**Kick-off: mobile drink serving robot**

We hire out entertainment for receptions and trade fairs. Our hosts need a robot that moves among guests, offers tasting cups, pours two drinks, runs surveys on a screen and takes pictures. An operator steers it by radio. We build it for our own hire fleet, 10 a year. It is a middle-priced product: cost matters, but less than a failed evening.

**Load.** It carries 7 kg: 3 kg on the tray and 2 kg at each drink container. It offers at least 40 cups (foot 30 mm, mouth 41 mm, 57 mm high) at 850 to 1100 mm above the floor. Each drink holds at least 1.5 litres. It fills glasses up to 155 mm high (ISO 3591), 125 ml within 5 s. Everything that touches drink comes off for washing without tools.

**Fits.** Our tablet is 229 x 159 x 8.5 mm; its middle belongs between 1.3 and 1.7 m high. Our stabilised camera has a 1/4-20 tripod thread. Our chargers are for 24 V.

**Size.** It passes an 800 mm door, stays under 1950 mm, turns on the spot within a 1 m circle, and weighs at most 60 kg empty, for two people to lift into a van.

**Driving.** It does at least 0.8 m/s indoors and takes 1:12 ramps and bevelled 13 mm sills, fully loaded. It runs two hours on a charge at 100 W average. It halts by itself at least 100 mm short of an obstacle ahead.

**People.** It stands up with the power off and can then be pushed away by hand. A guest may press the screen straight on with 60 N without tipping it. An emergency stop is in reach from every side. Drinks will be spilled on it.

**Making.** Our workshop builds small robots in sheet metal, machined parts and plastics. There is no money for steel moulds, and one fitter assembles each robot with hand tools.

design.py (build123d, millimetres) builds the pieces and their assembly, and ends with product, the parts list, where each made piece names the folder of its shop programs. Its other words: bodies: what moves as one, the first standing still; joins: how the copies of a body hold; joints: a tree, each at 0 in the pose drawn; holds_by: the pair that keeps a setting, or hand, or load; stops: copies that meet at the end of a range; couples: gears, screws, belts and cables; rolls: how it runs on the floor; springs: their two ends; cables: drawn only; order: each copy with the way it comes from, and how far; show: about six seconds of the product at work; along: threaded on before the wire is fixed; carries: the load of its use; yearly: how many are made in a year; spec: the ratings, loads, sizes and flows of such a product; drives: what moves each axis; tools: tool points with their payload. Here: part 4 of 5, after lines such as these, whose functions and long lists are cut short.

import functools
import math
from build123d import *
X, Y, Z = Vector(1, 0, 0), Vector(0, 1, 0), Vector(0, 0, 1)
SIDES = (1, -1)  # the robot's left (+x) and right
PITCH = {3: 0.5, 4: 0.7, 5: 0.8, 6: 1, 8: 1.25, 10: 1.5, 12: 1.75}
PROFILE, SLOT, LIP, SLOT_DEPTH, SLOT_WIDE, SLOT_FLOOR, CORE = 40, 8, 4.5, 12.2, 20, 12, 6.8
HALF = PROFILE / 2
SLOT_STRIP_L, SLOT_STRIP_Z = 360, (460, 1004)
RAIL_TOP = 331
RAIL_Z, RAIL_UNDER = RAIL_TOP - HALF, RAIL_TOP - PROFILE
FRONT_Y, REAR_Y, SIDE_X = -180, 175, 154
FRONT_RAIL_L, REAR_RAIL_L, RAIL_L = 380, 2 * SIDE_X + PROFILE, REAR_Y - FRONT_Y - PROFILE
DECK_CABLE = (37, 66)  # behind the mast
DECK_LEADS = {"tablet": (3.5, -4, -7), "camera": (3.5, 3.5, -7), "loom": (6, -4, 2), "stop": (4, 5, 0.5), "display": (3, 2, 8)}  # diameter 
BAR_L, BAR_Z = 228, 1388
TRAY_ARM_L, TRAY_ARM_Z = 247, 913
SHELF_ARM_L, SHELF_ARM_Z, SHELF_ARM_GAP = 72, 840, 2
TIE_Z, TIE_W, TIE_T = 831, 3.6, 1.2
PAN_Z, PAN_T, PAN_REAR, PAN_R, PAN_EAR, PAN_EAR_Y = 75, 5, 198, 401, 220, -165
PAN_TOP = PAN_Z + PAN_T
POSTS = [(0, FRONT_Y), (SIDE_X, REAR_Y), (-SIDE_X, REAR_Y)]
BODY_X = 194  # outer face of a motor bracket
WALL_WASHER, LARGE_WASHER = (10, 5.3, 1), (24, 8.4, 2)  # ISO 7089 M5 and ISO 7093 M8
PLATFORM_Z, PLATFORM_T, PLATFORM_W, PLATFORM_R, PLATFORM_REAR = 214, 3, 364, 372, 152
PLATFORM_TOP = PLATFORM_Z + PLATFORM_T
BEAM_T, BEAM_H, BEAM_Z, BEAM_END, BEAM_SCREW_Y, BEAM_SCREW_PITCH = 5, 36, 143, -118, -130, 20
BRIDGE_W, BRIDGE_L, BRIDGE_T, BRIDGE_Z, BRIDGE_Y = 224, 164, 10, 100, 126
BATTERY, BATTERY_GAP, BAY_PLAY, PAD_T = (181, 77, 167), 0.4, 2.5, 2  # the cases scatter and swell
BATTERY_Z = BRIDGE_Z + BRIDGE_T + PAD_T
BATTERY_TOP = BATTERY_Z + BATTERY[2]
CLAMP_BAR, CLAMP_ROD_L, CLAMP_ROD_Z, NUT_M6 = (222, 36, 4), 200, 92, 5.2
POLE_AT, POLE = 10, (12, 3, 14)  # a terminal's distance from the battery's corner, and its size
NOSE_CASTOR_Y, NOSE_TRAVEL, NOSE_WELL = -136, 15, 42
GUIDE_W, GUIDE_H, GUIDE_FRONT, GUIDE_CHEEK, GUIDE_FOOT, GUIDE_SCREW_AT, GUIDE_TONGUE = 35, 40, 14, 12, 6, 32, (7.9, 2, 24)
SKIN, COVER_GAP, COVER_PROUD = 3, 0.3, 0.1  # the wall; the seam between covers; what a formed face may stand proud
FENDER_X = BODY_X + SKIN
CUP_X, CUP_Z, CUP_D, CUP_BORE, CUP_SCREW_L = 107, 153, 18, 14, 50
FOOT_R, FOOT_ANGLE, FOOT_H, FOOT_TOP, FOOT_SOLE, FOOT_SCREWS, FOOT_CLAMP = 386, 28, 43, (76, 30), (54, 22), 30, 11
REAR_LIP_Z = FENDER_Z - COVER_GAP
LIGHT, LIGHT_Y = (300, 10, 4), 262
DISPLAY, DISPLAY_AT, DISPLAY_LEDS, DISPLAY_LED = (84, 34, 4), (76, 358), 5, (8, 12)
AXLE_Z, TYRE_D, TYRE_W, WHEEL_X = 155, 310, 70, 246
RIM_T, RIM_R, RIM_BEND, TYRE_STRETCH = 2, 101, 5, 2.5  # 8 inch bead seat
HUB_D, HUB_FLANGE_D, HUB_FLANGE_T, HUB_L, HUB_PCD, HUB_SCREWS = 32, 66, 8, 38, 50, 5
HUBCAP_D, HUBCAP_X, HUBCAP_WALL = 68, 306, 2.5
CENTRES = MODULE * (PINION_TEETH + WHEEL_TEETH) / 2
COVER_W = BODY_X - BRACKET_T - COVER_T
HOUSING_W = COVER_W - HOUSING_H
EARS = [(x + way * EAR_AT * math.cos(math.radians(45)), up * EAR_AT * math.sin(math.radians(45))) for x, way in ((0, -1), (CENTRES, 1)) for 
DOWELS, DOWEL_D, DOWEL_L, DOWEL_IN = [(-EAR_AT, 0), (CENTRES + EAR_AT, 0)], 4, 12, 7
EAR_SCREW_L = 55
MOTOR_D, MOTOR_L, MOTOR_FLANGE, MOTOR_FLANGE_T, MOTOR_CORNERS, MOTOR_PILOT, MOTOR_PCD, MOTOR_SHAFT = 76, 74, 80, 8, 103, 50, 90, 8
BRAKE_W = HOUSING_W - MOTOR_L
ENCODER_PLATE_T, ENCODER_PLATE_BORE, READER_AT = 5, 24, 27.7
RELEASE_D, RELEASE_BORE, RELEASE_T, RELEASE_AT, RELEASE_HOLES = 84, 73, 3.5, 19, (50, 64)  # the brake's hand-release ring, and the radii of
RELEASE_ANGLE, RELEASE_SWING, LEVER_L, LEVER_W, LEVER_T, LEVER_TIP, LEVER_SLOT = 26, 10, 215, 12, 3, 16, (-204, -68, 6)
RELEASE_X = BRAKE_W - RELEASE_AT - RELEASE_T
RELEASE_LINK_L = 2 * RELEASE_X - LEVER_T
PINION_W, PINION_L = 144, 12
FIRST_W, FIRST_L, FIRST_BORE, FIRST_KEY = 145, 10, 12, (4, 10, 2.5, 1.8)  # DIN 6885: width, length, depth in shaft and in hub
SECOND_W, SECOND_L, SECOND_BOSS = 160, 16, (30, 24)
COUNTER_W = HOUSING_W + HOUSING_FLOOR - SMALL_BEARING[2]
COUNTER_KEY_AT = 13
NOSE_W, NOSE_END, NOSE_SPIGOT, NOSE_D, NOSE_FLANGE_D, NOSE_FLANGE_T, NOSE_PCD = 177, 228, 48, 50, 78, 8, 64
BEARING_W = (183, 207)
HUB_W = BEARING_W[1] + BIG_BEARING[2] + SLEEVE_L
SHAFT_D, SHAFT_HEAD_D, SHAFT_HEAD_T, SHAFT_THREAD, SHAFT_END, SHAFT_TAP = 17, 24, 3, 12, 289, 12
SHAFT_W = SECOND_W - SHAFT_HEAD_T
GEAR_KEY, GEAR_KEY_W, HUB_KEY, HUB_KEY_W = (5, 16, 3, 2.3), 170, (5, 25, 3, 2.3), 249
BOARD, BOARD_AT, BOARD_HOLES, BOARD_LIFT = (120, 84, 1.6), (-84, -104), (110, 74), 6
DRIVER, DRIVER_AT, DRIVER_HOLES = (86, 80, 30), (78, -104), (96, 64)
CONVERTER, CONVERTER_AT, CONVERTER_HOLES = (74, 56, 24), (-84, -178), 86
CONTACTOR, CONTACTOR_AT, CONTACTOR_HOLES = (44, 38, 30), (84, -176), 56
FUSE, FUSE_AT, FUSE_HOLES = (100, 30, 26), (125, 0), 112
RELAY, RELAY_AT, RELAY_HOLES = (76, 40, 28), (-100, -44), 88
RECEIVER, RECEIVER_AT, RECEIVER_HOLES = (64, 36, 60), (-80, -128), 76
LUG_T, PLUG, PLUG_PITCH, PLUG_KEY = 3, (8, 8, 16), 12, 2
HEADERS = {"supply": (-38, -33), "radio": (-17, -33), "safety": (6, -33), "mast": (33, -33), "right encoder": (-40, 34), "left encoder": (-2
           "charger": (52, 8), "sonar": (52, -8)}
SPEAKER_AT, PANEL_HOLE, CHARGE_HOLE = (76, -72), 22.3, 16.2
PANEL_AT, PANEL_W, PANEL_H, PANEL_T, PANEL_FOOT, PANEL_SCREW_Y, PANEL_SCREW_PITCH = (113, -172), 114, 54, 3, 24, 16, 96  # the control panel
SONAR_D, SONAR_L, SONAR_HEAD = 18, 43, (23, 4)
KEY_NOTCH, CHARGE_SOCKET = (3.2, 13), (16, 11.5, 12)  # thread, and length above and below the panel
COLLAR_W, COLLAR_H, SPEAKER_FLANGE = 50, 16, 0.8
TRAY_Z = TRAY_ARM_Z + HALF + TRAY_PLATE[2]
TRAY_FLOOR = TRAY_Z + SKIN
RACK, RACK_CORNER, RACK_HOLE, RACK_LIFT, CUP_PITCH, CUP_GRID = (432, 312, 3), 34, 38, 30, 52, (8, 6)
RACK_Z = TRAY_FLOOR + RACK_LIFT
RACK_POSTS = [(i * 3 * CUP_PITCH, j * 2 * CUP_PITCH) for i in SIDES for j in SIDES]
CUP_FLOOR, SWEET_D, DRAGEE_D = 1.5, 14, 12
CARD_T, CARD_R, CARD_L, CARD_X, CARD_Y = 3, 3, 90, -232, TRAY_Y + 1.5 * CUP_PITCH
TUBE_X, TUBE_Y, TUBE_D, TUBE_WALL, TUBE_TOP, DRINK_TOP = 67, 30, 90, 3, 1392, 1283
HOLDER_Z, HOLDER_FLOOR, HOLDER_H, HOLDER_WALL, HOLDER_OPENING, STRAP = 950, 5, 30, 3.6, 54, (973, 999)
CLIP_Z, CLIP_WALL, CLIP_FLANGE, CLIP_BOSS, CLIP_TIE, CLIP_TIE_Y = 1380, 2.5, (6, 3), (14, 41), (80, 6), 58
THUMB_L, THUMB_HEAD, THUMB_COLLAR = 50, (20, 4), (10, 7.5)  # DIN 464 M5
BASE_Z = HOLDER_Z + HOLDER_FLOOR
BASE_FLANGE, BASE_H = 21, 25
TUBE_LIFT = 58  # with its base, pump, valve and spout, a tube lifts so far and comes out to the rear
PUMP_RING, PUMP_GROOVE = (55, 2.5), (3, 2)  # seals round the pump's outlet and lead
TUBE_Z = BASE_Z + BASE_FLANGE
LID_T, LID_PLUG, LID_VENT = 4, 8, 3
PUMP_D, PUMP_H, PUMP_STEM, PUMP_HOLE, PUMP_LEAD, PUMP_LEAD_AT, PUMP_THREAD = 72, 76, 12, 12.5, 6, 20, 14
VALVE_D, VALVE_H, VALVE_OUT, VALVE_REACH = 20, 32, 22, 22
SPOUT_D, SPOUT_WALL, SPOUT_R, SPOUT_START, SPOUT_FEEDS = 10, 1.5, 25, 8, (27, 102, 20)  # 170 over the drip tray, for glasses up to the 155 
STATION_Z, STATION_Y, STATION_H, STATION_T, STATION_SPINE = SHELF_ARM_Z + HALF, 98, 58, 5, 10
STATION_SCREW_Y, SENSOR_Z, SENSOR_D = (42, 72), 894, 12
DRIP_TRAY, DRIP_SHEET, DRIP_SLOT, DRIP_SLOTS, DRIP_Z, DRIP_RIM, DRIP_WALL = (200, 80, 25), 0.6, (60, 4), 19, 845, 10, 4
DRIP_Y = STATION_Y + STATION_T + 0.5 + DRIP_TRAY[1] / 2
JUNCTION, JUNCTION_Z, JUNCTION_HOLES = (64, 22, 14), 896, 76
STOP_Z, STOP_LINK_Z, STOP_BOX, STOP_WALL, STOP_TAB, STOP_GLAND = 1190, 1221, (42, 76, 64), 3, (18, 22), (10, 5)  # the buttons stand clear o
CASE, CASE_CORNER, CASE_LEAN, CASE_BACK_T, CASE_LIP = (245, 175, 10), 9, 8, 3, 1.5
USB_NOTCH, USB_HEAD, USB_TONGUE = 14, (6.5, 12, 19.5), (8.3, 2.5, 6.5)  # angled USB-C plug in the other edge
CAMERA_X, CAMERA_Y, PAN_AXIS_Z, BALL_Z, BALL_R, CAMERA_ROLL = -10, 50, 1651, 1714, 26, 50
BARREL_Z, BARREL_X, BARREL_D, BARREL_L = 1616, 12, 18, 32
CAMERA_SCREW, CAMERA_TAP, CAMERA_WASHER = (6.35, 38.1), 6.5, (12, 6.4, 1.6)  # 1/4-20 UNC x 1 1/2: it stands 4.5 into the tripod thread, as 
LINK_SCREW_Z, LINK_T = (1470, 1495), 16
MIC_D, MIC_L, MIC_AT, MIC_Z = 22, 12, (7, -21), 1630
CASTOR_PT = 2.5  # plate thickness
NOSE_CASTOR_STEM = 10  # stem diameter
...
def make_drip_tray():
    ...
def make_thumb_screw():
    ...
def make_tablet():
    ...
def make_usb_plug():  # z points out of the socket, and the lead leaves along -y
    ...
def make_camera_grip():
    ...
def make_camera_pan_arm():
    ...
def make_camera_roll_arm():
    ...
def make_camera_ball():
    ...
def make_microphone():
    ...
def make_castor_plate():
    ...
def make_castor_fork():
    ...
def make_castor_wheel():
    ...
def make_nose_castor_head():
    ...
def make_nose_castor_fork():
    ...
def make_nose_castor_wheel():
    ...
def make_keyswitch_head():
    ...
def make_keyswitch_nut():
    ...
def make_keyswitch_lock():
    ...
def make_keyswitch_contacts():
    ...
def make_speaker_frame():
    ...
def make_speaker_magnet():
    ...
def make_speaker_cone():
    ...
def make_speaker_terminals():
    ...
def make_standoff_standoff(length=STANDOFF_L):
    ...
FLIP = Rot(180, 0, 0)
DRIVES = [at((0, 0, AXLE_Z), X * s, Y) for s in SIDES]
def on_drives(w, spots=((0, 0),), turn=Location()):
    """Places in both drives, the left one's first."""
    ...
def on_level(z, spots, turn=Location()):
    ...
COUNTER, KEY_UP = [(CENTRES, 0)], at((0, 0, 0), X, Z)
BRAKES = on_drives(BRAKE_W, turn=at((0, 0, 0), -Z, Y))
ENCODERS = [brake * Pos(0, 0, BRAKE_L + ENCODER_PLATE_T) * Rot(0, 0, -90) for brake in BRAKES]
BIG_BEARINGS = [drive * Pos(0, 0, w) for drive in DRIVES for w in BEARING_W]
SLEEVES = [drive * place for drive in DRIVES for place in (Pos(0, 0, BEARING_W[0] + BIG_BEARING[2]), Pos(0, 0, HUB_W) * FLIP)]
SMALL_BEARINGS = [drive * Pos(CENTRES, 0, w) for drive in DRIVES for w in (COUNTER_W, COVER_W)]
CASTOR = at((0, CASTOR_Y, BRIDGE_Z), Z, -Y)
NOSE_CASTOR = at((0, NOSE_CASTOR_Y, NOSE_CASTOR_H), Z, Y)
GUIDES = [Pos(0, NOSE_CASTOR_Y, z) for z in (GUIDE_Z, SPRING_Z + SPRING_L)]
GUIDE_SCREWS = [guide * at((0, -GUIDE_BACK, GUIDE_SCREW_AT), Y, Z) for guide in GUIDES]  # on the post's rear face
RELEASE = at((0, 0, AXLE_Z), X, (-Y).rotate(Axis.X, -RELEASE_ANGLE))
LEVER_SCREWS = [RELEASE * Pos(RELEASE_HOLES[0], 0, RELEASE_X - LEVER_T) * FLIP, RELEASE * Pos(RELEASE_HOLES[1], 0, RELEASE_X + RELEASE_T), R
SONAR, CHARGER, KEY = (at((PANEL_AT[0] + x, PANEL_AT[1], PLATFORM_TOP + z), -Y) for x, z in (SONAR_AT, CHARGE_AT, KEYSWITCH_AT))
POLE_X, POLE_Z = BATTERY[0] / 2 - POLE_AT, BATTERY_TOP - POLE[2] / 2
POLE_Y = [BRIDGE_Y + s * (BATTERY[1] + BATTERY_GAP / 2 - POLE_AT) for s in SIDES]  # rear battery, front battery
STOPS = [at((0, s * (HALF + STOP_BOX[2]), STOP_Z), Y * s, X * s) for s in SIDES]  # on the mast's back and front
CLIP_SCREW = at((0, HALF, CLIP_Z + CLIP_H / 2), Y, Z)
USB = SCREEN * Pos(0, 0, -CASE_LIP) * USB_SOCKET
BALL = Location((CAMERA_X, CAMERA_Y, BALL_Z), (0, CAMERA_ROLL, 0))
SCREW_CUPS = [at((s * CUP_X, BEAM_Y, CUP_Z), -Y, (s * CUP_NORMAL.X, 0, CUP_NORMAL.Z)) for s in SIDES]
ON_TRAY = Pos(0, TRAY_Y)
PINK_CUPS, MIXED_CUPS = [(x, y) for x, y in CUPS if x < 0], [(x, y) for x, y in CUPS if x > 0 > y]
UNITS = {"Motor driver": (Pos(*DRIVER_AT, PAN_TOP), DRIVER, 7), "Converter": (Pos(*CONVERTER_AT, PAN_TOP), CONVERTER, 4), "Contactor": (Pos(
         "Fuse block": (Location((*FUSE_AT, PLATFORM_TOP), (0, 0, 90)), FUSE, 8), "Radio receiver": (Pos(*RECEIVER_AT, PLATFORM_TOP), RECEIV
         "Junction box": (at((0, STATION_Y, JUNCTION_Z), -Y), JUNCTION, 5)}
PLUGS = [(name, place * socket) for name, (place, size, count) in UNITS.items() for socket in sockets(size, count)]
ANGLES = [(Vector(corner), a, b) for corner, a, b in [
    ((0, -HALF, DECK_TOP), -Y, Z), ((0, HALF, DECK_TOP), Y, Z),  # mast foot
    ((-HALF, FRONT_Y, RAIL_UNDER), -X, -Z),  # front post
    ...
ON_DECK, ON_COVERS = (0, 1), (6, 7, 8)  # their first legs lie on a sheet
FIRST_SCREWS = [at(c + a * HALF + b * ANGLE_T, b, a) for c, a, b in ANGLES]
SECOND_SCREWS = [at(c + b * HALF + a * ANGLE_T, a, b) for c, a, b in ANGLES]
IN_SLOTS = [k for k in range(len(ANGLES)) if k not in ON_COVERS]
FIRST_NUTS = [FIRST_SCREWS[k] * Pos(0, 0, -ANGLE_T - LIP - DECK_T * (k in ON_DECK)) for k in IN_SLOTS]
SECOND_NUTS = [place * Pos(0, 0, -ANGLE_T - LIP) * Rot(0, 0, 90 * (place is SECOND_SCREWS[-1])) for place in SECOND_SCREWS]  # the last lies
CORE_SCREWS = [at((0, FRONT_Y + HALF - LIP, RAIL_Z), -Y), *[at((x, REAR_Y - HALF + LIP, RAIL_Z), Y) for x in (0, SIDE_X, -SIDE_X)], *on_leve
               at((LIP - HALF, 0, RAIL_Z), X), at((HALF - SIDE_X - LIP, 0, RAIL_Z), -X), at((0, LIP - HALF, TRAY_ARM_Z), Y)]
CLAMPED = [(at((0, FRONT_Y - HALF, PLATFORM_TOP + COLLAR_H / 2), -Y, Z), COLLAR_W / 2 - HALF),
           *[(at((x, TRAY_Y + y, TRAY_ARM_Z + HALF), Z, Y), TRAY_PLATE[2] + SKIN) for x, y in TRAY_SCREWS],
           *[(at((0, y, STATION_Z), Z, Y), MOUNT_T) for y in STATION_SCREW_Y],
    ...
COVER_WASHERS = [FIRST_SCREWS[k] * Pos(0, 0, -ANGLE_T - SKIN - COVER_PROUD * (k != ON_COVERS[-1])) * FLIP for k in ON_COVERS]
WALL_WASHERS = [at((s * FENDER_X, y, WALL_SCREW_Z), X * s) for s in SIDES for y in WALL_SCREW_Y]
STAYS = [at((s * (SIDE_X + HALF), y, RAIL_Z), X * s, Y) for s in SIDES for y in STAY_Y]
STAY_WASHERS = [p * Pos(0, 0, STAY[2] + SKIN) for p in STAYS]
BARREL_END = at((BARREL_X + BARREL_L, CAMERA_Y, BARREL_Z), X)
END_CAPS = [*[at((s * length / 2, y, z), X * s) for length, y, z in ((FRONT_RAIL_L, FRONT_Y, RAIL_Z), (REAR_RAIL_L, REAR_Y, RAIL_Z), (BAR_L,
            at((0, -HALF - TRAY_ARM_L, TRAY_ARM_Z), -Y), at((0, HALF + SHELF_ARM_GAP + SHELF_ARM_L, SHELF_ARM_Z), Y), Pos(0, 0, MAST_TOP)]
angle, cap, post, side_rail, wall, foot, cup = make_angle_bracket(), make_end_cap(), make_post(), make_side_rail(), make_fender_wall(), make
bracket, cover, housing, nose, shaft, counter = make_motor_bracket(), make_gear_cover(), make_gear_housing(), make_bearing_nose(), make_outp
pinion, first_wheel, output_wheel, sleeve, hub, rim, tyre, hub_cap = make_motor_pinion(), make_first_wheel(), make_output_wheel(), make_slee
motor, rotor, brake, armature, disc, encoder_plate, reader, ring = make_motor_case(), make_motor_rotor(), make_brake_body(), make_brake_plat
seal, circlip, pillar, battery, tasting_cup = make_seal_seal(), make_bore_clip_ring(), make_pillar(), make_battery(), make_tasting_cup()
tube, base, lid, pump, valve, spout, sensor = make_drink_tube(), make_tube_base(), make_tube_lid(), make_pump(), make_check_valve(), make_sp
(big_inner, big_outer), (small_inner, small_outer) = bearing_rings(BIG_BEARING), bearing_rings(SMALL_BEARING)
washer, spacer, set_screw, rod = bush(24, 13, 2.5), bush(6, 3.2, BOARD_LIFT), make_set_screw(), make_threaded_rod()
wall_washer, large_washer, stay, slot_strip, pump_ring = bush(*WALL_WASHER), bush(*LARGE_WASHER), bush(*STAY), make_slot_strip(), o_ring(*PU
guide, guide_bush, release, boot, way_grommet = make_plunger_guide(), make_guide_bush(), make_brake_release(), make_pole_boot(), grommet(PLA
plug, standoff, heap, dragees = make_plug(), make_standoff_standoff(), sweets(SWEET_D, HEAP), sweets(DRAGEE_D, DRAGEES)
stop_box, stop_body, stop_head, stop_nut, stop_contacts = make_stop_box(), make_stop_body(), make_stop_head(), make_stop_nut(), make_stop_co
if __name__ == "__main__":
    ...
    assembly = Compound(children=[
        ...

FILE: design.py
        *[p * pin(DOWEL_D, DOWEL_L) for p in on_drives(COVER_W - DOWEL_IN, DOWELS)],  # Dowel
        *[p * screw(5, EAR_SCREW_L) for p in on_drives(HOUSING_W, EARS, FLIP)],  # Housing screw
        *[p * nose for p in on_drives(NOSE_W)],  # Bearing nose
        *[p * screw(6, 20) for p in on_drives(BODY_X + NOSE_FLANGE_T, circle_of(NOSE_PCD, 4))],  # Nose screw
        *[p * big_inner for p in BIG_BEARINGS],  # Wheel bearing inner ring
        *[p * big_outer for p in BIG_BEARINGS],  # Wheel bearing outer ring
        *[p * circlip for p in on_drives(BEARING_W[0] - 1.75)],  # Circlip
        *[p * seal for p in on_drives(NOSE_END, turn=FLIP)],  # Shaft seal
        *[p * sleeve for p in SLEEVES],  # Sleeve
        *[p * shaft for p in on_drives(SHAFT_W)],  # Output shaft
        *[p * output_wheel for p in on_drives(SECOND_W)],  # Output wheel
        *[p * parallel_key(GEAR_KEY) for p in on_drives(GEAR_KEY_W, [(SHAFT_D / 2 - GEAR_KEY[2], 0)], KEY_UP)],  # Gear key
        *[p * parallel_key(HUB_KEY) for p in on_drives(HUB_KEY_W, [(SHAFT_D / 2 - HUB_KEY[2], 0)], KEY_UP)],  # Hub key
        *[p * counter for p in on_drives(COUNTER_W, COUNTER)],  # Countershaft
        *[p * first_wheel for p in on_drives(FIRST_W, COUNTER)],  # First wheel
        *[p * parallel_key(FIRST_KEY) for p in on_drives(COUNTER_W + COUNTER_KEY_AT, [(CENTRES + FIRST_BORE / 2 - FIRST_KEY[2], 0)], KEY_UP)],  # Counter key
        *[p * small_inner for p in SMALL_BEARINGS],  # Counter bearing inner ring
        *[p * small_outer for p in SMALL_BEARINGS],  # Counter bearing outer ring
        *[p * motor for p in on_drives(HOUSING_W)],  # Motor stator
        *[p * rotor for p in on_drives(HOUSING_W)],  # Motor rotor
        *[p * pinion for p in on_drives(PINION_W)],  # Motor pinion
        *[p * screw(5, 16) for p in on_drives(HOUSING_W - MOTOR_FLANGE_T, circle_of(MOTOR_PCD, 4), FLIP)],  # Motor screw
        *[p * brake for p in BRAKES],  # Brake body
        *[p * armature for p in BRAKES],  # Brake armature
        *[p * disc for p in BRAKES],  # Brake disc
        *[RELEASE * Pos(0, 0, x) * release for x in (RELEASE_X, -RELEASE_X - RELEASE_T)],  # Brake release ring
        RELEASE * Pos(0, 0, RELEASE_X - LEVER_T) * make_release_lever(),  # Release lever-1
        RELEASE * Pos(RELEASE_HOLES[1], 0, -RELEASE_X) * make_standoff_standoff(RELEASE_LINK_L),  # Release link-1
        *[p * screw(4, 12, "button") for p in LEVER_SCREWS],  # Lever screw
        RELEASE * Pos(RELEASE_HOLES[0], 0, RELEASE_X + RELEASE_T) * hexagon(4, 7, 3.2, 1.8),  # Lever nut-1
        *[p * Pos(0, 0, BRAKE_L) * encoder_plate for p in BRAKES],  # Encoder plate
        *[p * Pos(x, y, BRAKE_L + ENCODER_PLATE_T) * screw(4, 45) for p in BRAKES for x, y in circle_of(BRAKE_PCD, 3, 90)],  # Brake screw
        *[p * reader for p in ENCODERS],  # Encoder reader
        *[p * ring for p in ENCODERS],  # Encoder ring
        *[p * at(way * (ENCODER_BORE / 2 + 4) + Z * (ENCODER_TALL - 4), way, Z) * set_screw for p in ENCODERS for way in (X, Y)],  # Set screw
        *[p * Pos(READER_AT, s * ENCODER_RS / 2, ENCODER_RT - ENCODER_SUNK) * screw(3, 10) for p in ENCODERS for s in SIDES],  # Reader screw
        *[p * hub for p in on_drives(HUB_W)],  # Hub
        *[drive * Pos(0, 0, WHEEL_X) * turn * rim for drive in DRIVES for turn in (FLIP, Location())],  # Rim half
        *[p * tyre for p in on_drives(WHEEL_X)],  # Tyre
        *[p * screw(6, 12) for p in on_drives(WHEEL_X + RIM_T, circle_of(HUB_PCD, HUB_SCREWS, 0))],  # Wheel screw
        *[p * washer for p in on_drives(HUB_W + HUB_L)],  # Axle washer
        *[p * hexagon(12, 18, 10.8, 3.6) for p in on_drives(HUB_W + HUB_L + 2.5)],  # Axle nut
        *[p * hub_cap for p in on_drives(HUBCAP_X, turn=FLIP)],  # Hub cap
        *[p * screw(5, 12, "button") for p in on_drives(SHAFT_END + 4)],  # Cap screw
        *[p * pillar for p in on_level(PAN_TOP, PILLARS)],  # Pillar
        *[p * screw(6, 12, "button") for p in on_level(PAN_Z, PILLARS, FLIP)],  # Pillar screw
        Location((0, 0, BRIDGE_Z)) * make_bridge(),  # Bridge-1
        *[p * screw(6, 20) for p in on_level(BRIDGE_Z + BRIDGE_T, PILLARS)],  # Bridge screw
        CASTOR * make_castor_plate(),  # Castor plate-1
        CASTOR * make_castor_fork(),  # Castor fork-1
        CASTOR * make_castor_wheel(),  # Castor wheel-1
        *[p * screw(8, 12, "button") for p in on_level(BRIDGE_Z - CASTOR_PT, CASTOR_HOLES, FLIP)],  # Castor screw
        NOSE_CASTOR * make_nose_castor_head(),  # Anti-tip castor head-1
        NOSE_CASTOR * make_nose_castor_fork(),  # Anti-tip castor fork-1
        NOSE_CASTOR * make_nose_castor_wheel(),  # Anti-tip castor wheel-1
        NOSE_CASTOR * make_plunger(),  # Plunger-1
        Location((0, NOSE_CASTOR_Y, SPRING_Z)) * make_plunger_spring(),  # Plunger spring-1
        *[p * guide for p in GUIDES],  # Plunger guide
        *[p * Pos(0, 0, GUIDE_CHEEK) * guide_bush for p in GUIDES],  # Guide bush
        *[p * Pos(0, 0, GUIDE_FOOT) * screw(8, 16, "button") for p in GUIDE_SCREWS],  # Guide screw
        Location((0, BRIDGE_Y, BATTERY_Z - PAD_T)) * make_battery_pad(),  # Battery pad-1
        Location((0, BRIDGE_Y, BATTERY_Z - PAD_T)) * make_battery_rim(),  # Battery rim-1
        *[at((0, BRIDGE_Y + s * (BATTERY[1] + BATTERY_GAP) / 2, BATTERY_Z), Z, X * s) * battery for s in SIDES],  # Battery
        *[at((s * POLE_X, y, BATTERY_TOP - POLE[2]), Z, X * s) * boot for y in POLE_Y for s in SIDES],  # Pole boot
        Location((0, BRIDGE_Y, BATTERY_TOP)) * make_clamp_bar(),  # Clamp bar-1
        *[p * rod for p in on_level(CLAMP_ROD_Z + CLAMP_ROD_L, CLAMP_RODS)],  # Clamp rod
        *[p * hexagon(6, 10, NUT_M6) for z in (BRIDGE_Z - NUT_M6, BRIDGE_Z + BRIDGE_T) for p in on_level(z, CLAMP_RODS)],  # Rod nut
        *[p * hexagon(6, 10, NUT_M6, 1.8) for p in on_level(BATTERY_TOP + CLAMP_BAR[2], CLAMP_RODS)],  # Clamp nut
        Location((*BOARD_AT, PAN_TOP + BOARD_LIFT)) * make_controller_board(),  # Controller board-1
        Location((*BOARD_AT, PAN_TOP + BOARD_LIFT + BOARD[2])) * make_tilt_sensor(),  # Tilt sensor-1
        *[p * spacer for p in on_level(PAN_TOP, grid(BOARD_AT, *BOARD_HOLES))],  # Board spacer
        *[p * screw(3, 12) for p in on_level(PAN_TOP + BOARD_LIFT + BOARD[2], grid(BOARD_AT, *BOARD_HOLES))],  # Board screw
        UNITS["Motor driver"][0] * boxed_unit(*UNITS["Motor driver"][1:], *DRIVER_HOLES, fins=11),  # Motor driver-1
        UNITS["Converter"][0] * boxed_unit(*UNITS["Converter"][1:], CONVERTER_HOLES, fins=9),  # Converter-1
        UNITS["Contactor"][0] * boxed_unit(*UNITS["Contactor"][1:], CONTACTOR_HOLES),  # Contactor-1
        *[p * screw(4, 8) for p in on_level(PAN_TOP + LUG_T, PAN_UNITS)],  # Unit screw
        Location((0, 0, PLATFORM_Z)) * make_platform(),  # Platform-1
        *[p * screw(5, 8, "button") for p in on_level(PLATFORM_TOP, BRACKET_TABS)],  # Platform screw
        UNITS["Fuse block"][0] * boxed_unit(*UNITS["Fuse block"][1:], FUSE_HOLES, screws=3),  # Fuse block-1
        UNITS["Radio receiver"][0] * boxed_unit(*UNITS["Radio receiver"][1:], RECEIVER_HOLES, screws=3),  # Radio receiver-1
        UNITS["Safety relay"][0] * boxed_unit(*UNITS["Safety relay"][1:], RELAY_HOLES, screws=3),  # Safety relay-1
        *[p * screw(3, 6) for p in on_level(PLATFORM_TOP + LUG_T, PLATFORM_UNITS)],  # Lug screw
        *[p * plug for _, p in PLUGS],  # Plug
        *[p * way_grommet for p in on_level(PLATFORM_Z, WAYS)],  # Grommet
        Location((*SPEAKER_AT, PLATFORM_TOP)) * make_speaker_frame(),  # Speaker frame-1
        Location((*SPEAKER_AT, PLATFORM_TOP)) * make_speaker_magnet(),  # Speaker magnet-1
        Location((*SPEAKER_AT, PLATFORM_TOP)) * make_speaker_cone(),  # Speaker cone-1
        Location((*SPEAKER_AT, PLATFORM_TOP)) * make_speaker_terminals(),  # Speaker terminals-1
        *[p * screw(3, 4) for p in on_level(PLATFORM_TOP + SPEAKER_FLANGE, SPEAKER_HOLES)],  # Speaker screw
        Location((*PANEL_AT, PLATFORM_TOP)) * make_control_panel(),  # Control panel-1
        *[p * screw(4, 6, "button") for p in on_level(PLATFORM_TOP + PANEL_T, PANEL_SCREWS)],  # Panel screw
        KEY * make_keyswitch_head(),  # Key switch head-1
        KEY * make_keyswitch_lock(),  # Key switch lock-1
        KEY * Pos(0, 0, KEYSWITCH_PANEL - PANEL_T) * make_keyswitch_nut(),  # Key switch nut-1
        KEY * make_keyswitch_contacts(),  # Key switch contacts-1
        CHARGER * Pos(0, 0, -PANEL_T) * make_charge_socket(),  # Charge socket-1
        CHARGER * hexagon(CHARGE_SOCKET[0], 18, 2),  # Socket nut-1
        SONAR * make_sonar(),  # Sonar-1
        SONAR * Pos(0, 0, -PANEL_T) * FLIP * hexagon(SONAR_D, 24, 4),  # Sonar nut-1
        *[p * post for p in on_level(PAN_TOP, POSTS)],  # Post
        at((-FRONT_RAIL_L / 2, FRONT_Y, RAIL_Z), X) * make_front_rail(),  # Front rail-1
        at((-REAR_RAIL_L / 2, REAR_Y, RAIL_Z), X) * make_rear_rail(),  # Rear rail-1
        at((0, FRONT_Y + HALF, RAIL_Z), Y, Z) * make_centre_rail(),  # Centre rail-1
        *[at((s * SIDE_X, FRONT_Y + HALF, RAIL_Z), Y, Z) * side_rail for s in SIDES],  # Side rail
        at((-HALF, 0, RAIL_Z), -X) * make_cross_rail(),  # Cross rail-1
        *[p * screw(8, 20, "button") for p in CORE_SCREWS + on_level(PAN_Z, POSTS, FLIP)],  # Core screw
        Location((0, 0, RAIL_TOP)) * make_deck(),  # Deck-1
        Location((*DECK_CABLE, RAIL_TOP)) * make_deck_grommet(),  # Deck grommet-1
        Location((0, 0, RAIL_TOP)) * make_mast(),  # Mast-1
        at((0, 0, RAIL_UNDER - LARGE_WASHER[2]), -Z) * screw(8, 60),  # Mast screw-1
        *[p * slot_strip for z in SLOT_STRIP_Z for p in on_level(z, [(HALF, 0)])],  # Slot strip
        *[at(c, b, a) * angle for c, a, b in ANGLES],  # Angle bracket
        *[p * screw(8, 16, "button") for p in SECOND_SCREWS + [FIRST_SCREWS[k] for k in IN_SLOTS if k not in ON_DECK]],  # Angle screw
        *[FIRST_SCREWS[k] * screw(8, 20, "button") for k in ON_DECK],  # Long angle screw
        *[FIRST_SCREWS[k] * screw(8, 25, "button") for k in ON_COVERS],  # Cover screw
        *[p * large_washer for p in [*COVER_WASHERS, at((0, 0, RAIL_UNDER), -Z)]],  # Large washer
        *[p * Pos(0, 0, LARGE_WASHER[2]) * hexagon(8, 13, 6.8, 2.4) for p in COVER_WASHERS],  # Cover nut
        *[p * slot_nut(8) for p in SECOND_NUTS + FIRST_NUTS + [at((0, LIP - HALF, BAR_Z), -Y, Z), at((0, FRONT_Y - HALF + LIP, BEAM_Z), -Y, Z)] + [face * Pos(0, 0, -LIP) for face in GUIDE_SCREWS]],  # Slot nut M8
        *[p * Pos(0, 0, -LIP) * slot_nut(5) for p in [face for face, _ in CLAMPED] + STAYS + [CLIP_SCREW]],  # Slot nut M5
        *[p * Pos(0, 0, thick) * screw(5, 16, "button") for p, thick in CLAMPED],  # Slot screw
        *[p * cap for p in END_CAPS],  # End cap
        Location((0, FRONT_Y, PLATFORM_TOP)) * make_post_collar(),  # Post collar-1
        Location((0, 0, BEAM_Z)) * make_bumper_beam(),  # Bumper beam-1
        at((0, BEAM_Y, BEAM_Z), -Y) * screw(8, 16, "button"),  # Beam post screw-1
        *[at((s * BODY_X, BEAM_SCREW_Y, BEAM_Z + up * BEAM_SCREW_PITCH / 2), X * s) * screw(5, 10, "button") for s in SIDES for up in SIDES],  # Beam screw
        Location() * make_bumper(),  # Bumper-1
        *[p * cup for p in SCREW_CUPS],  # Screw cup
        *[p * Pos(0, 0, CUP_SCREW_L - BEAM_T - 1) * screw(5, CUP_SCREW_L) for p in SCREW_CUPS],  # Bumper screw
        *[p * foot for p in FEET],  # Parking foot
        *[p * screw(5, 16) for p in on_level(PAN_Z - FOOT_CLAMP, FOOT_HOLES, FLIP)],  # Foot screw
        Location() * make_rear_lip(),  # Rear lip-1
        at((0, LIGHT_Y, REAR_LIP_Z - SKIN), -Z) * make_floor_light(),  # Floor light-1
        Location() * make_rear_cowl(),  # Rear cowl-1
        Location() * make_left_fender(),  # Left fender-1
        Location() * make_right_fender(),  # Right fender-1
        *[at((x, 0, 0), X) * wall for x in (BODY_X, -FENDER_X)],  # Fender wall
        *[p * wall_washer for p in WALL_WASHERS + STAY_WASHERS],  # Fender washer
        *[p * Pos(0, 0, WALL_WASHER[2]) * screw(5, 10, "button") for p in WALL_WASHERS],  # Fender screw
        *[p * stay for p in STAYS],  # Fender stay
        *[p * Pos(0, 0, WALL_WASHER[2]) * screw(5, 35) for p in STAY_WASHERS],  # Stay screw
        at((BODY_X, *DISPLAY_AT), -X) * make_display(),  # Charge display-1
        Location((0, 0, TIE_Z)) * make_cable_tie(),  # Cable tie-1
        at((0, -HALF, TRAY_ARM_Z), -Y, Z) * make_tray_arm(),  # Tray arm-1
        ON_TRAY * Pos(0, 0, TRAY_ARM_Z + HALF) * make_tray_plate(),  # Tray plate-1
        ON_TRAY * Pos(0, 0, TRAY_Z) * make_tray(),  # Tray-1
        *[ON_TRAY * p * standoff for p in on_level(TRAY_FLOOR, RACK_POSTS)],  # Rack standoff
        ON_TRAY * Pos(0, 0, RACK_Z) * make_cup_rack(),  # Cup rack-1
        *[ON_TRAY * p * screw(4, 12, "button") for p in on_level(TRAY_ARM_Z + HALF, RACK_POSTS, FLIP) + on_level(RACK_Z + RACK[2], RACK_POSTS)],  # Rack screw
        Location((CARD_X, CARD_Y, RACK_Z)) * make_card_holder(),  # Card holder-1
        *[p * screw(3, 10, "button") for p in on_level(RACK_Z + RACK[2], CARD_SCREWS)],  # Card screw
        *[p * hexagon(3, 5.5, 2.4) for p in on_level(RACK_Z - CARD_T, CARD_SCREWS, FLIP)],  # Card nut
        *[ON_TRAY * p * tasting_cup for p in on_level(TRAY_FLOOR, CUPS)],  # Tasting cup
        *[ON_TRAY * p * Rot(0, 0, 50 * k) * heap for k, p in enumerate(on_level(TRAY_FLOOR + CUP_FLOOR, PINK_CUPS))],  # Pink sweets
        *[ON_TRAY * p * Rot(0, 0, 50 * k) * dragees for k, p in enumerate(on_level(TRAY_FLOOR + CUP_FLOOR, MIXED_CUPS))],  # Yellow sweets
        *[ON_TRAY * p * Rot(0, 0, 50 * k + 120) * dragees for k, p in enumerate(on_level(TRAY_FLOOR + CUP_FLOOR, MIXED_CUPS))],  # Red sweets
        *[ON_TRAY * p * Rot(0, 0, 50 * k - 120) * dragees for k, p in enumerate(on_level(TRAY_FLOOR + CUP_FLOOR, MIXED_CUPS))],  # Blue sweets
        at((0, HALF + SHELF_ARM_GAP, SHELF_ARM_Z), Y, Z) * make_shelf_arm(),  # Shelf arm-1
        Location((0, 0, STATION_Z)) * make_drip_shelf(),  # Drip shelf-1
        Location((0, DRIP_Y, DRIP_Z)) * make_drip_tray(),  # Drip tray-1
        *[p * Pos(0, 0, -STOP_BOX[2]) * stop_box for p in STOPS],  # Stop box
        *[p * stop_body for p in STOPS],  # Stop button body
        *[p * stop_head for p in STOPS],  # Stop button head
        *[p * Pos(0, 0, STOP_PANEL - STOP_WALL) * stop_nut for p in STOPS],  # Stop button nut
        *[p * stop_contacts for p in STOPS],  # Stop button contacts
        *[at((s * TUBE_X, STATION_Y + STATION_T, SENSOR_Z), Y) * sensor for s in SIDES],  # Cup sensor
        *[at((s * TUBE_X, STATION_Y, SENSOR_Z), -Y) * hexagon(SENSOR_D, 18, 6) for s in SIDES],  # Sensor nut
        UNITS["Junction box"][0] * boxed_unit(*UNITS["Junction box"][1:], JUNCTION_HOLES, screws=3),  # Junction box-1
        *[at((x, STATION_Y + STATION_T, z), Y) * screw(3, 12, "button") for x, z in grid((0, JUNCTION_Z), JUNCTION_HOLES)],  # Junction screw
        *[at((x, STATION_Y - LUG_T, z), -Y, Z) * hexagon(3, 5.5, 2.4) for x, z in grid((0, JUNCTION_Z), JUNCTION_HOLES)],  # Junction nut
        Location((0, 0, HOLDER_Z)) * make_tube_holder(),  # Tube holder-1
        Location((0, 0, CLIP_Z)) * make_tube_clip(),  # Tube clip-1
        CLIP_SCREW * Pos(0, 0, CLIP_BOSS[1]) * make_thumb_screw(),  # Thumb screw-1
        *[p * base for p in on_level(BASE_Z, TUBES)],  # Tube base
        *[p * pump_ring for p in on_level(BASE_Z + BASE_H - PUMP_GROOVE[1] / 2, TUBES)],  # Pump O-ring
        *[p * pump for p in on_level(BASE_Z + BASE_H, TUBES)],  # Pump
        *[p * valve for p in on_level(BASE_Z, TUBES)],  # Check valve

        *[at((x, y + SPOUT_START, BASE_Z - VALVE_OUT), X) * spout for x, y in TUBES],  # Spout
        *[p * tube for p in on_level(TUBE_Z, TUBES)],  # Drink tube
        *[p * lid for p in on_level(TUBE_TOP + LID_T, TUBES, FLIP)],  # Tube lid
        Location((*TUBES[0], BASE_Z + BASE_H)) * drink(False),  # Apple juice-1
        Location((*TUBES[1], BASE_Z + BASE_H)) * drink(True),  # Orange juice-1
        at((-BAR_L / 2, -PROFILE, BAR_Z), X) * make_crossbar(),  # Crossbar-1
        at((0, -HALF - LIP, BAR_Z), -Y) * screw(8, 16, "button"),  # Crossbar screw-1
        CASE_BACK * make_tablet_cradle(),  # Tablet cradle-1
        SCREEN * Pos(0, 0, -CASE_LIP) * make_tablet(),  # Tablet-1
        USB * make_usb_plug(),  # USB plug-1
        SCREEN * make_tablet_frame(),  # Tablet frame-1
        *[CASE_BACK * p * screw(2.9, 9.5, "pan") for p in on_level(0, CASE_HOLES, FLIP)],  # Case screw
        Location((HALF, 0, sum(LINK_SCREW_Z) / 2)) * make_camera_link(),  # Camera link-1
        BARREL_END * bush(*CAMERA_WASHER),  # Camera washer-1
        BARREL_END * Pos(0, 0, CAMERA_WASHER[2]) * screw(*CAMERA_SCREW),  # Camera screw-1
        Location((CAMERA_X, CAMERA_Y, PAN_AXIS_Z)) * make_camera_grip(),  # Camera grip-1
        Location((CAMERA_X, CAMERA_Y, PAN_AXIS_Z)) * make_camera_pan_arm(),  # Camera pan arm-1
        BALL * make_camera_roll_arm(),  # Camera roll arm-1
        BALL * make_camera_ball(),  # Camera ball-1
        at((CAMERA_X + MIC_AT[0], CAMERA_Y + MIC_AT[1], MIC_Z), -Y) * make_microphone(),  # Microphone-1
    ])


def n(piece, *numbers):
    """The names of some copies of a piece."""
    return [f"{piece}-{k}" for k in numbers]


def run(piece, first, last):
    return n(piece, *range(first, last + 1))


def of_side(piece, side, each=1):
    return run(piece, (side - 1) * each + 1, side * each)


def put(copies, way=None, travel=30, **more):
    return {"put": copies, **({"from": list(way), "travel": travel} if way is not None else {}), **more}


def group(name, way, travel, *steps):
    """Built aside, then put in as one."""
    return [{"group": name, "steps": list(steps)}, put(["@" + name], way, travel)]


def made(material, finish, **more):
    return {"material": material, "finish": finish, **more}


def bought(name, material, finish, grams, *threads, **more):
    return {"bought": name, "material": material, "finish": finish, "grams": grams, **({"threads": list(threads)} if threads else {}), **more}


def thread(d, start, end, pitch=None, male=False):
    return {"male": male, "d": d, "pitch": pitch or PITCH[d], "from": list(start), "to": list(end)}


def lead(d, colour, *points):
    """A cable along these corners, which it rounds. A single number moves to that height."""
    spots = [None if isinstance(p, (int, float)) else Vector(p) for p in points]
    for k, z in enumerate(points):
        if spots[k] is None:
            under = spots[k - 1] if k < len(points) - 2 or k == 1 else spots[-1]
            spots[k] = Vector(under.X, under.Y, z)
    through = []
    for k, (a, b) in enumerate(zip(spots, spots[1:])):
        way, ends = (b - a).normalized(), (k > 0, k < len(spots) - 2)
        ease = min(4 * d, (b - a).length / max(sum(ends), 1))
        first, last = a + way * ease * ends[0], b - way * ease * ends[1]
        through += [["base", [round(c, 1) for c in p], [round(c, 3) for c in way]] for p in ([first, last] if (last - first).length > 1 else [last if k else first])]
    return {"d": d, "finish": colour + " rubber", "through": through}


def plug_at(unit, k):
    """The top of a unit's plug."""
    return [p for name, p in PLUGS if name == unit][k].position + Z * PLUG[2]


def header(name):
    return Vector(*BOARD_AT, PAN_TOP + BOARD_LIFT + BOARD[2]) + Vector(HEADERS[name])


def way_through(hole, dx, dy, *heights):
    return [(hole[0] + dx, hole[1] + dy, z) for z in heights]


def through_deck(name, *heights):
    return way_through(DECK_CABLE, *DECK_LEADS[name][1:], *heights)


def junction(k, out=0):
    """A point in line with a plug of the junction box."""
    return ([p for name, p in PLUGS if name == "Junction box"][k] * Pos(0, 0, PLUG[2] + out)).position


def plugs_of(*units):
    return [f"Plug-{k}" for k, (name, _) in enumerate(PLUGS, 1) if name in units]


def drive_steps(k):
    out, one = X * SIDES[k - 1], lambda piece, each=1: of_side(piece, k, each)
    inboard, outboard = ([f"{kind} bearing {ring} ring-{2 * k - 1 + j}" for ring in ("outer", "inner")] for kind, j in (("Wheel", 0), ("Wheel", 1)))
    in_housing, in_cover = ([f"Counter bearing {ring} ring-{2 * k - 1 + j}" for ring in ("outer", "inner")] for j in (0, 1))
    return group(
        f"drive {k}", out, 200,
        put(one("Motor bracket")),
        *group(f"nose {k}", out, 30, put(one("Bearing nose")), put(outboard, -out, 50), put(n("Sleeve", 2 * k - 1), -out, 40), put(inboard, -out), put(one("Circlip"), -out), put(one("Shaft seal"), out)),
        *group(f"cover {k}", -out, 60, put(one("Gear cover")), put(one("Dowel", 2), -out)),
        put(one("Nose screw", 4), out),
        *group(f"gears {k}", -out, 140, put(one("Output shaft")), put(one("Gear key"), Y), put(one("Output wheel"), out, 140),
               *group(f"countershaft {k}", Y, 30, put(one("Countershaft")), put(one("Counter key"), Y), put(one("First wheel"), -out),
                      put(in_housing, -out), put(in_cover, out))),  # pressed on by their inner rings
        put(n("Sleeve", 2 * k), out, 80), put(one("Hub key"), Y),
        *group(f"housing {k}", -out, 70, put(one("Gear housing")),
               *group(f"motor {k}", -out, 40, put(one("Motor stator") + one("Motor rotor")), put(one("Motor pinion"), out)), put(one("Motor screw", 4), -out)),
        put(one("Housing screw", 4), -out, 60),
        put(one("Brake body") + one("Brake armature") + one("Brake disc") + one("Brake release ring"), -out, 60), put(one("Encoder plate"), -out), put(one("Brake screw", 3), -out, 50),
        put(one("Encoder ring"), -out), put(n("Set screw", 2 * k - 1), -Y, 10), put(n("Set screw", 2 * k), (ENCODERS[k - 1] * Pos(Y)).position - ENCODERS[k - 1].position, 10),
        put(one("Encoder reader"), -out), put(one("Reader screw", 2), -out),
        *[put(n("Release lever", 1), -out), put(n("Lever screw", 1), -out), put(n("Lever nut", 1), out), put(n("Release link", 1), -out), put(n("Lever screw", 2), out)] * (k == 1))


def tube_steps(k):
    """A tube with all that its drink touches; it is built and filled at the sink."""
    one = lambda piece: n(piece, k)
    return [{"group": f"tube {k}", "steps": [put(one("Tube base")), put(one("Drink tube"), Z), put(one("Pump O-ring"), Z, 430), put(one("Pump"), Z, 460), put(one("Check valve"), -Z), put(one("Spout"), Y),
                                              put(n(("Apple juice", "Orange juice")[k - 1], 1), Z, 430), put(one("Tube lid"), Z)]},
            put([f"@tube {k}"], path=[[0, 0, TUBE_LIFT], [0, 150, 0]])]


def wheel_steps(k):
    out, one = X * SIDES[k - 1], lambda piece, each=1: of_side(piece, k, each)
    return [put(one("Fender stay", 2), out),
            *group(f"fender {k}", out, 130, put(one("Fender wall")), put(n(("Left fender", "Right fender")[k - 1], 1), out), *[put(n("Charge display", 1), -out)] * (k == 1)),
            put(one("Fender washer", 2) + of_side("Fender washer", k + 2, 2), out), put(one("Fender screw", 2), out), put(one("Stay screw", 2), out, 40),
            *group(f"wheel {k}", out, 100, put(one("Hub")), put(n("Rim half", 2 * k - 1), out, 60), put(one("Tyre"), out, 80), put(n("Rim half", 2 * k), out, 60), put(one("Wheel screw", HUB_SCREWS), out)),
            put(one("Axle washer"), out), put(one("Axle nut"), out), put(one("Hub cap"), out, 60), put(one("Cap screw"), out, 40)]


def angle_steps(k, first_screw):
    """An angle bracket and its two screws."""
    _, a, b = ANGLES[k - 1]
    enter = lambda way: {"path": [list(way * 60), [0, 0, 60]]} if a.Z == b.Z == 0 else {"way": way, "travel": 60}
    return [put(n("Angle bracket", k), (a + b).normalized(), 20), put(n("Angle screw", k), **enter(a)), *[put([first_screw], **enter(b))] * bool(first_screw)]


PROFILE_LOOK, STEEL, COVER, NYLON = made("aluminium 6063-T6", "anodised aluminium"), made("mild steel S235", "black paint"), made("ABS", "black plastic"), made("PA12", "black plastic")
MADE = {**{name: PROFILE_LOOK for name in PROFILES},
        **{name: STEEL for name in ("Motor bracket", "Clamp bar", "Bumper beam")},
        **{name: made("aluminium 5052-H32", "black paint") for name in ("Pan", "Platform", "Tray plate", "Rim half", "Control panel", "Release lever")},
        **{name: COVER for name in ("Bumper", "Screw cup", "Rear lip", "Rear cowl", "Left fender", "Right fender", "Fender wall", "Cup rack")},
        **{name: NYLON for name in ("Hub cap", "Post collar", "Parking foot", "Drip shelf", "Tube holder", "Tube clip", "Tablet cradle", "Tablet frame", "Camera link")},
        **{name: made("aluminium 6061-T6", "aluminium") for name in ("Gear cover", "Gear housing", "Bearing nose", "Hub", "Pillar", "Bridge", "Plunger guide")},
        **{name: made("alloy steel 42CrMo4", "blackened steel") for name in ("Countershaft", "First wheel", "Output wheel", "Output shaft")},
        "Motor pinion": made("case-hardening steel 16MnCr5", "steel"), "Sleeve": made("stainless steel 303", "stainless steel"), "Encoder plate": made("aluminium 5052-H32", "aluminium"),
        "Battery pad": made("rubber EPDM", "black rubber"), "Battery rim": made("foam", "black rubber"), "Plunger": made("stainless steel 303", "stainless steel"), "Plunger spring": made("spring steel", "spring steel"), "Stop box": made("PA12", "yellow plastic"),
        "Deck": made("ABS", "#5b5451 plastic"), "Tray": made("PETG", "black plastic"), "Card holder": made("acrylic", "clear"), "Drink tube": made("acrylic", "clear"),
        "Tube base": made("acrylic", "black plastic"), "Tube lid": made("acetal (POM)", "black plastic"), "Spout": made("stainless steel 316", "stainless steel"),
        "Controller board": made("FR4", "green")}
# Screws in the drives, wheels and castors and under the pan are set with medium threadlocker; those in slot nuts are locked by the spring of the slot's lips.
STANDARD = {"Bracket screw": "ISO7380 M5x10", "Dowel": "ISO2338 4x12", "Housing screw": "ISO4762 M5x55", "Nose screw": "ISO4762 M6x20", "Motor screw": "ISO4762 M5x16", "Brake screw": "ISO4762 M4x45",
            "Wheel bearing inner ring": "BEARING 6203", "Wheel bearing outer ring": "BEARING 6203", "Counter bearing inner ring": "BEARING 608", "Counter bearing outer ring": "BEARING 608",
            "Set screw": "ISO4026 M3x4", "Reader screw": "ISO4762 M3x10", "Wheel screw": "ISO4762 M6x12", "Axle washer": "ISO7089 M12", "Axle nut": "ISO7040 M12", "Cap screw": "ISO7380 M5x12",
            "Pillar screw": "ISO7380 M6x12", "Bridge screw": "ISO4762 M6x20", "Castor screw": "ISO7380 M8x12", "Guide screw": "ISO7380 M8x16", "Clamp rod": f"ROD M6x{CLAMP_ROD_L}", "Rod nut": "ISO4032 M6", "Clamp nut": "ISO7040 M6",
            "Board screw": "ISO4762 M3x12", "Unit screw": "ISO4762 M4x8", "Lug screw": "ISO4762 M3x6", "Panel screw": "ISO7380 M4x6", "Lever screw": "ISO7380 M4x12", "Lever nut": "ISO10511 M4",
            "Platform screw": "ISO7380 M5x8", "Speaker screw": "ISO4762 M3x4", "Core screw": "ISO7380 M8x20", "Mast screw": "ISO4762 M8x60", "Angle screw": "ISO7380 M8x16", "Long angle screw": "ISO7380 M8x20",
            "Cover screw": "ISO7380 M8x25", "Cover nut": "ISO7040 M8", "Slot screw": "ISO7380 M5x16", "Beam post screw": "ISO7380 M8x16", "Beam screw": "ISO7380 M5x10", "Bumper screw": "ISO4762 M5x50", "Foot screw": "ISO4762 M5x16",
            "Fender screw": "ISO7380 M5x10", "Stay screw": "ISO4762 M5x35", "Fender washer": "ISO7089 M5", "Rack screw": "ISO7380 M4x12", "Card screw": "ISO7380 M3x10", "Card nut": "ISO4032 M3", "Sensor nut": "ISO4035 M12x1",
            "Junction screw": "ISO7380 M3x12", "Junction nut": "ISO4032 M3", "Crossbar screw": "ISO7380 M8x16", "Case screw": "TAPPING 2.9x9.5", "Camera washer": "ISO7089 M6"}
MOTOR = "brushless permanent-magnet motor 24 V 200 W, 3000 rpm, 0.64 N m, 80 frame, Hall sensors, two shaft ends"
BRAKE = "spring-applied brake 2 N m, 24 V, bore 10, 76 x 32, with latching hand release and its microswitch"
ENCODER = "magnetic encoder ring and reader 20, bore 8, programmed to 256 steps"  # 16 700 counts a second from both at full speed, 0.12 mm each
TAIL = "swivel castor, top plate 77 x 67, 75 x 25 rubber, 60 kg"
NOSE = "swivel castor, stem or bolt hole 50 x 18, M10 x 15, 40 kg"
SPEAKER = "full-range loudspeaker 66 x 66 x 33, 8 ohm, 5 W"
KEYSWITCH = "panel key switch 22 mm, off - on - start with spring return, 2 NO"
CHARGE = "keyed charging socket M16 x 1 with its nut, 3 sunk contacts, 7 A, IP67"
ULTRASONIC = "ultrasonic sensor M18 x 1 with its nut, 12 V, beam 60 degrees, range 150 to 1500, distance as pulse width on an NPN output, response 0.1 s"
MUSHROOM = "emergency stop button 22 mm, 40 mm head, twist release, 2 NC"
GIMBAL = "hand-held three-axis gimbal camera with direct-drive brushless motors and angle sensors, 5 V 8 W"
BOUGHT = {
    "Circlip": bought("bore circlip DIN 472 40 x 1.75, groove 42.5 x 1.85", "spring steel", "blackened spring steel", 5, flexible=True),
    "Shaft seal": bought("rotary shaft seal 22 x 35 x 7, type A, nbr", "rubber", "black rubber", 9),
    "Gear key": bought("parallel key DIN6885 A 5 x 5 x 16, steel C45", "steel C45", "bright steel", 2.9),
    "Hub key": bought("parallel key DIN6885 A 5 x 5 x 25, steel C45", "steel C45", "bright steel", 4.7),
    "Counter key": bought("parallel key DIN6885 A 4 x 4 x 10, steel C45", "steel C45", "bright steel", 1.1),
    "Motor stator": bought(MOTOR, "steel", "black paint", 1150, *[thread(4, (y, -x, -MOTOR_L), (y, -x, 12 - MOTOR_L)) for x, y in circle_of(BRAKE_PCD, 3, 90)]),
    "Motor rotor": bought(MOTOR, "steel", "steel", 450),
    "Brake body": bought(BRAKE, "mild steel S235", "zinc steel", 471), "Brake release ring": bought(BRAKE, "mild steel S235", "zinc steel", 45),
    "Brake armature": bought(BRAKE, "mild steel S235", "nitrided grey steel", 126), "Brake disc": bought(BRAKE, "steel hub, aluminium disc with linings", "black linings", 53),
    "Encoder reader": bought(ENCODER, "zinc die casting", "zinc", 32),
    "Encoder ring": bought(ENCODER, "mild steel S235", "black magnetic rim on steel", 28, *[thread(3, way * ENCODER_HUB / 2 + Z * (ENCODER_TALL - 4), way * ENCODER_BORE / 2 + Z * (ENCODER_TALL - 4)) for way in (X, Y)]),
    "Tyre": bought("foam-filled scooter tyre 310 x 70 for a two-part 8 inch rim", "rubber", "black rubber", 1300),
    "Castor plate": bought(TAIL, "zinc steel", "zinc steel", 153), "Castor fork": bought(TAIL, "zinc steel", "zinc steel", 194), "Castor wheel": bought(TAIL, "rubber", "grey", 92),
    "Anti-tip castor head": bought(NOSE, "zinc steel", "zinc steel", 37, thread(NOSE_CASTOR_STEM, (0, 0, 0), (0, 0, NOSE_CASTOR_STEML), male=True)),
    "Anti-tip castor fork": bought(NOSE, "zinc steel", "zinc steel", 57), "Anti-tip castor wheel": bought(NOSE, "rubber", "grey", 32),
    "Guide bush": bought("flanged plain bush 16 x 18 x 12, flange 24, plastic", "filled pa6 with solid lubricant", "grey plastic", 1.2),
    "Release link": bought("hexagon standoff M4 x 70, female-female, 7 across flats, brass", "brass", "brass", 23, thread(4, (0, 0, 0), (0, 0, STANDOFF_DEPTH)), thread(4, (0, 0, RELEASE_LINK_L), (0, 0, RELEASE_LINK_L - STANDOFF_DEPTH))),
    "Pole boot": bought("insulating boot for a battery pole, with a side outlet", "rubber", "black rubber", 4),
    "Battery": bought("sealed lead battery 12 V 18 Ah, 181 x 77 x 167", "lead in ABS", "black plastic", 5200),
    "Board spacer": bought("spacer sleeve 3.2 x 6 x 6, nylon", "PA6", "white plastic", 0.2),
    "Tilt sensor": bought("digital three-axis accelerometer 2 g, surface-mounted, 5 x 3 x 1", "epoxy resin", "black plastic", 0.03),
    "Motor driver": bought("two-channel brushless motor driver 24 V, 2 x 20 A, with an enable input and two monitored brake outputs", "aluminium", "black paint", 280),
    "Converter": bought("potted DC converter 24 V to 12 V 6 A and 5.1 V 5 A, fused", "aluminium", "aluminium", 160),
    "Contactor": bought("DC contactor 24 V 80 A with mirror contact, coil 12 V 3 W", "PA6", "black plastic", 90),
    "Safety relay": bought("two-channel emergency stop relay 12 V 2 W with cross-fault detection and monitored reset, 2 NO at once and 1 NO after 0.5 s", "PA6", "black plastic", 150),
    "Fuse block": bought("fuse block with minus bus, switched bus and blade fuses of 40 A, 10 A, 5 A and 1 A, 32 V", "PA6", "black plastic", 125),
    "Plug": bought("keyed crimp plug with latch, 45 A on the power leads", "PA6", "black plastic", 2),
    "Grommet": bought("cable grommet 25 x 19 for a 3 mm panel", "rubber", "black rubber", 2), "Deck grommet": bought("multi-hole sealing grommet 25 for a 4 mm panel, five leads of 3 to 6, IP65", "rubber", "black rubber", 5),
    "Radio receiver": bought("cased 2.4 GHz remote-control receiver with audio amplifier, 12 V 6 W", "ABS", "#8e1a12 plastic", 110),
    "Speaker frame": bought(SPEAKER, "zinc steel", "blackened steel", 88), "Speaker magnet": bought(SPEAKER, "hard ferrite", "black ferrite", 47), "Speaker cone": bought(SPEAKER, "paper", "black paper", 2.2, flexible=True),
    "Speaker terminals": bought(SPEAKER, "brass", "tin", 0.3),
    "Key switch head": bought(KEYSWITCH, "pa6", "black plastic", 12, thread(22, (0, 0, -2), (0, 0, -16), 1.5, True)), "Key switch nut": bought(KEYSWITCH, "pa6", "grey plastic", 2.5, thread(22, (0, 0, -2), (0, 0, -7), 1.5)),
    "Key switch lock": bought(KEYSWITCH, "zinc alloy", "black paint", 24), "Key switch contacts": bought(KEYSWITCH, "pa6", "grey plastic", 30),
    "Sonar": bought(ULTRASONIC, "PBT", "black plastic", 25, thread(SONAR_D, (0, 0, -SONAR_L), (0, 0, 0), 1, True)), "Sonar nut": bought(ULTRASONIC, "PBT", "black plastic", 1.5, thread(SONAR_D, (0, 0, 0), (0, 0, 4), 1)),
    "Charge socket": bought(CHARGE, "PA6", "black plastic", 8, thread(16, (0, 0, 0), (0, 0, CHARGE_SOCKET[1]), 1, True)), "Socket nut": bought(CHARGE, "brass", "blackened steel", 1.4, thread(16, (0, 0, 0), (0, 0, 2), 1)),
    "Angle bracket": bought("die-cast angle bracket 40 x 40 for slot 8 profile", "aluminium A380", "aluminium", 45),
    **{f"Slot nut M{d}": bought(f"T-slot nut for profile, slot 8, M{d}, drop-in with ball, steel", "mild steel", "zinc steel", grams, thread(d, (0, 0, 1.2), (0, 0, -6.4))) for d, grams in ((8, 12.6), (5, 14.3))},
    "Large washer": bought("large or penny washer ISO7093 M8, 24 x 2, zinc steel", "mild steel", "zinc steel", 6.2),
    "End cap": bought("end cap for 40 x 40 profile", "PA6-GF30", "black plastic", 6),
    "Slot strip": bought("cover strip for slot 8 profile, cut to 360", "TPE", "grey", 10, flexible=True),
    "Fender stay": bought("aluminium round spacer M6 x 20, plain, outside 12", "aluminium", "black paint", 4.4),
    "Floor light": bought("sealed self-adhesive LED strip, blue, 12 V 4 W, 300 long", "silicone", "#2a5bff plastic", 15),
    "Charge display": bought("self-adhesive LED charge gauge 24 V", "PC", "black plastic", 20),
    "Cable tie": bought("cable tie 3.6 x 200, nylon, 180 N", "PA6", "black plastic", 0.9, flexible=True),
    "Rack standoff": bought("hexagon standoff M4 x 30, female-female, 7 across flats, brass", "brass", "blackened steel", 9, thread(4, (0, 0, 0), (0, 0, STANDOFF_DEPTH)), thread(4, (0, 0, RACK_LIFT), (0, 0, RACK_LIFT - STANDOFF_DEPTH))),
    "Tasting cup": bought("tasting cup 5 cl", "PS", "clear", 4, prop=True),
    **{f"{name} sweets": bought("sweets", "sugar", colour, grams, prop=True) for name, colour, grams in (("Pink", "#d9565a", 20), ("Yellow", "#d9a521", 3), ("Red", "#8e2318", 3), ("Blue", "#2f4f9e", 3))},
    "Stop button body": bought(MUSHROOM, "pa6", "black plastic", 14, thread(22, (0, 0, -13), (0, 0, -0.5), 1.5, True)), "Stop button head": bought(MUSHROOM, "pa6", "red plastic", 14),
    "Stop button nut": bought(MUSHROOM, "pa6", "grey plastic", 4, thread(22, (0, 0, -8), (0, 0, -2), 1.5)), "Stop button contacts": bought(MUSHROOM, "pa6", "grey plastic", 28),
    "Cup sensor": bought("infrared proximity sensor M12 x 1, diffuse, without blind zone, 12 V, NPN, range 1 to 100, set to 35", "PBT", "black plastic", 12, thread(SENSOR_D, (0, 0, -28), (0, 0, 0), 1, True)),
    "Junction box": bought("potted junction box with five keyed sockets, 4 A, IP67", "PBT", "black plastic", 45),
    "Drip tray": bought("bar drip tray 200 x 80 x 25 with grid, 0.35 l", "stainless steel 304", "stainless steel", 230),
    "Thumb screw": bought("knurled thumb screw DIN464 M5 x 50", "stainless steel 303", "stainless steel", 22, thread(5, (0, 0, -THUMB_L), (0, 0, -2), male=True)),
    "Pump": bought("submersible food-grade pump 12 V 12 W, 2 l/min, 0.5 bar, with air bleed and bulkhead outlet M12 x 1", "PP", "black plastic", 190, thread(PUMP_STEM, (0, 0, -BASE_H - PUMP_THREAD), (0, 0, 3 - BASE_H), 1, True)),
    "Check valve": bought("swivel elbow check valve, opens at 0.15 bar, M12 x 1 with thread seal to push-in 10", "stainless steel 316", "stainless steel", 45, thread(PUMP_STEM, (0, 0, 0), (0, 0, -PUMP_THREAD - 1), 1)),
    "Pump O-ring": {"bought": f"ORING {PUMP_RING[0]}x{PUMP_RING[1]}", "material": "silicone"},
    "Apple juice": bought("apple juice", "juice", "#b8730f", 1300, prop=True), "Orange juice": bought("orange juice", "juice", "#d99a26", 1400, prop=True),
    "Tablet": bought("10 inch touch tablet, USB-C, 5 V 10 W", "glass", "#07071a plastic", 470), "USB plug": bought("angled USB-C plug, 3 A", "PVC", "black plastic", 3),
    "Camera grip": bought(GIMBAL, "magnesium", "black plastic", 200, thread(CAMERA_SCREW[0], (BARREL_X - CAMERA_X, 0, BARREL_Z - PAN_AXIS_Z), (BARREL_X - CAMERA_X - CAMERA_TAP, 0, BARREL_Z - PAN_AXIS_Z), 1.27)),
    "Camera screw": bought("socket head cap screw 1/4-20 UNC x 1 1/2", "alloy steel", "blackened steel", 12, thread(CAMERA_SCREW[0], (0, 0, -12.7), (0, 0, -CAMERA_SCREW[1]), 1.27, True)),
    "Camera pan arm": bought(GIMBAL, "magnesium", "black plastic", 80), "Camera roll arm": bought(GIMBAL, "magnesium", "black plastic", 55), "Camera ball": bought(GIMBAL, "magnesium", "black plastic", 85),
    "Microphone": bought("plug-in microphone with 3.5 mm jack", "ABS", "black plastic", 8)}
NAMES = ("left", "right")
SWEETS = {"Pink": PINK_CUPS, "Yellow": MIXED_CUPS, "Red": MIXED_CUPS, "Blue": MIXED_CUPS}
POLE_SIDE, BRAKE_LEAD_X, READER_X, READER_Y = POLE_X + POLE[0] / 2, BRAKE_W - 16.4, BRAKE_W - BRAKE_L - ENCODER_PLATE_T - ENCODER_RT / 2, -ENCODER_D / 2 - ENCODER_GAP - ENCODER_RH - 4
MOTOR_LEAD_X, LOOM_X, STOP_LEAD_X, USB_LEAD = 90, 11, 16.2, (13, 6.5)  # the last three lie in the mast's slot
RESET_LEAD, KEY_LEAD = ((KEY * Pos(x, 17, 8 - KEYSWITCH_DEPTH)).position for x in (-10, 10))
SONAR_LEAD, CHARGE_LEAD = SONAR.position + Y * SONAR_L, CHARGER.position + Y * (PANEL_T + CHARGE_SOCKET[2])
USB_END = (USB * Pos(0, USB_HEAD[0] / 2 - USB_HEAD[2], USB_HEAD[0] / 2)).position
SPOUT_REACH, SPOUT_END_Z = SPOUT_START + SPOUT_FEEDS[0] + 3 * SPOUT_R, BASE_Z - VALVE_OUT + SPOUT_R + SPOUT_FEEDS[1] - SPOUT_FEEDS[2]
TILT_AXIS = list(X.rotate(Axis.Y, CAMERA_ROLL))

product = {
    "name": "Mobile drink serving robot",
    "yearly": 10,
    "pieces": {**{name: {"folder": name.lower().replace(" ", "_"), **entry} for name, entry in MADE.items()}, **{name: {"bought": part} for name, part in STANDARD.items()}, **BOUGHT},
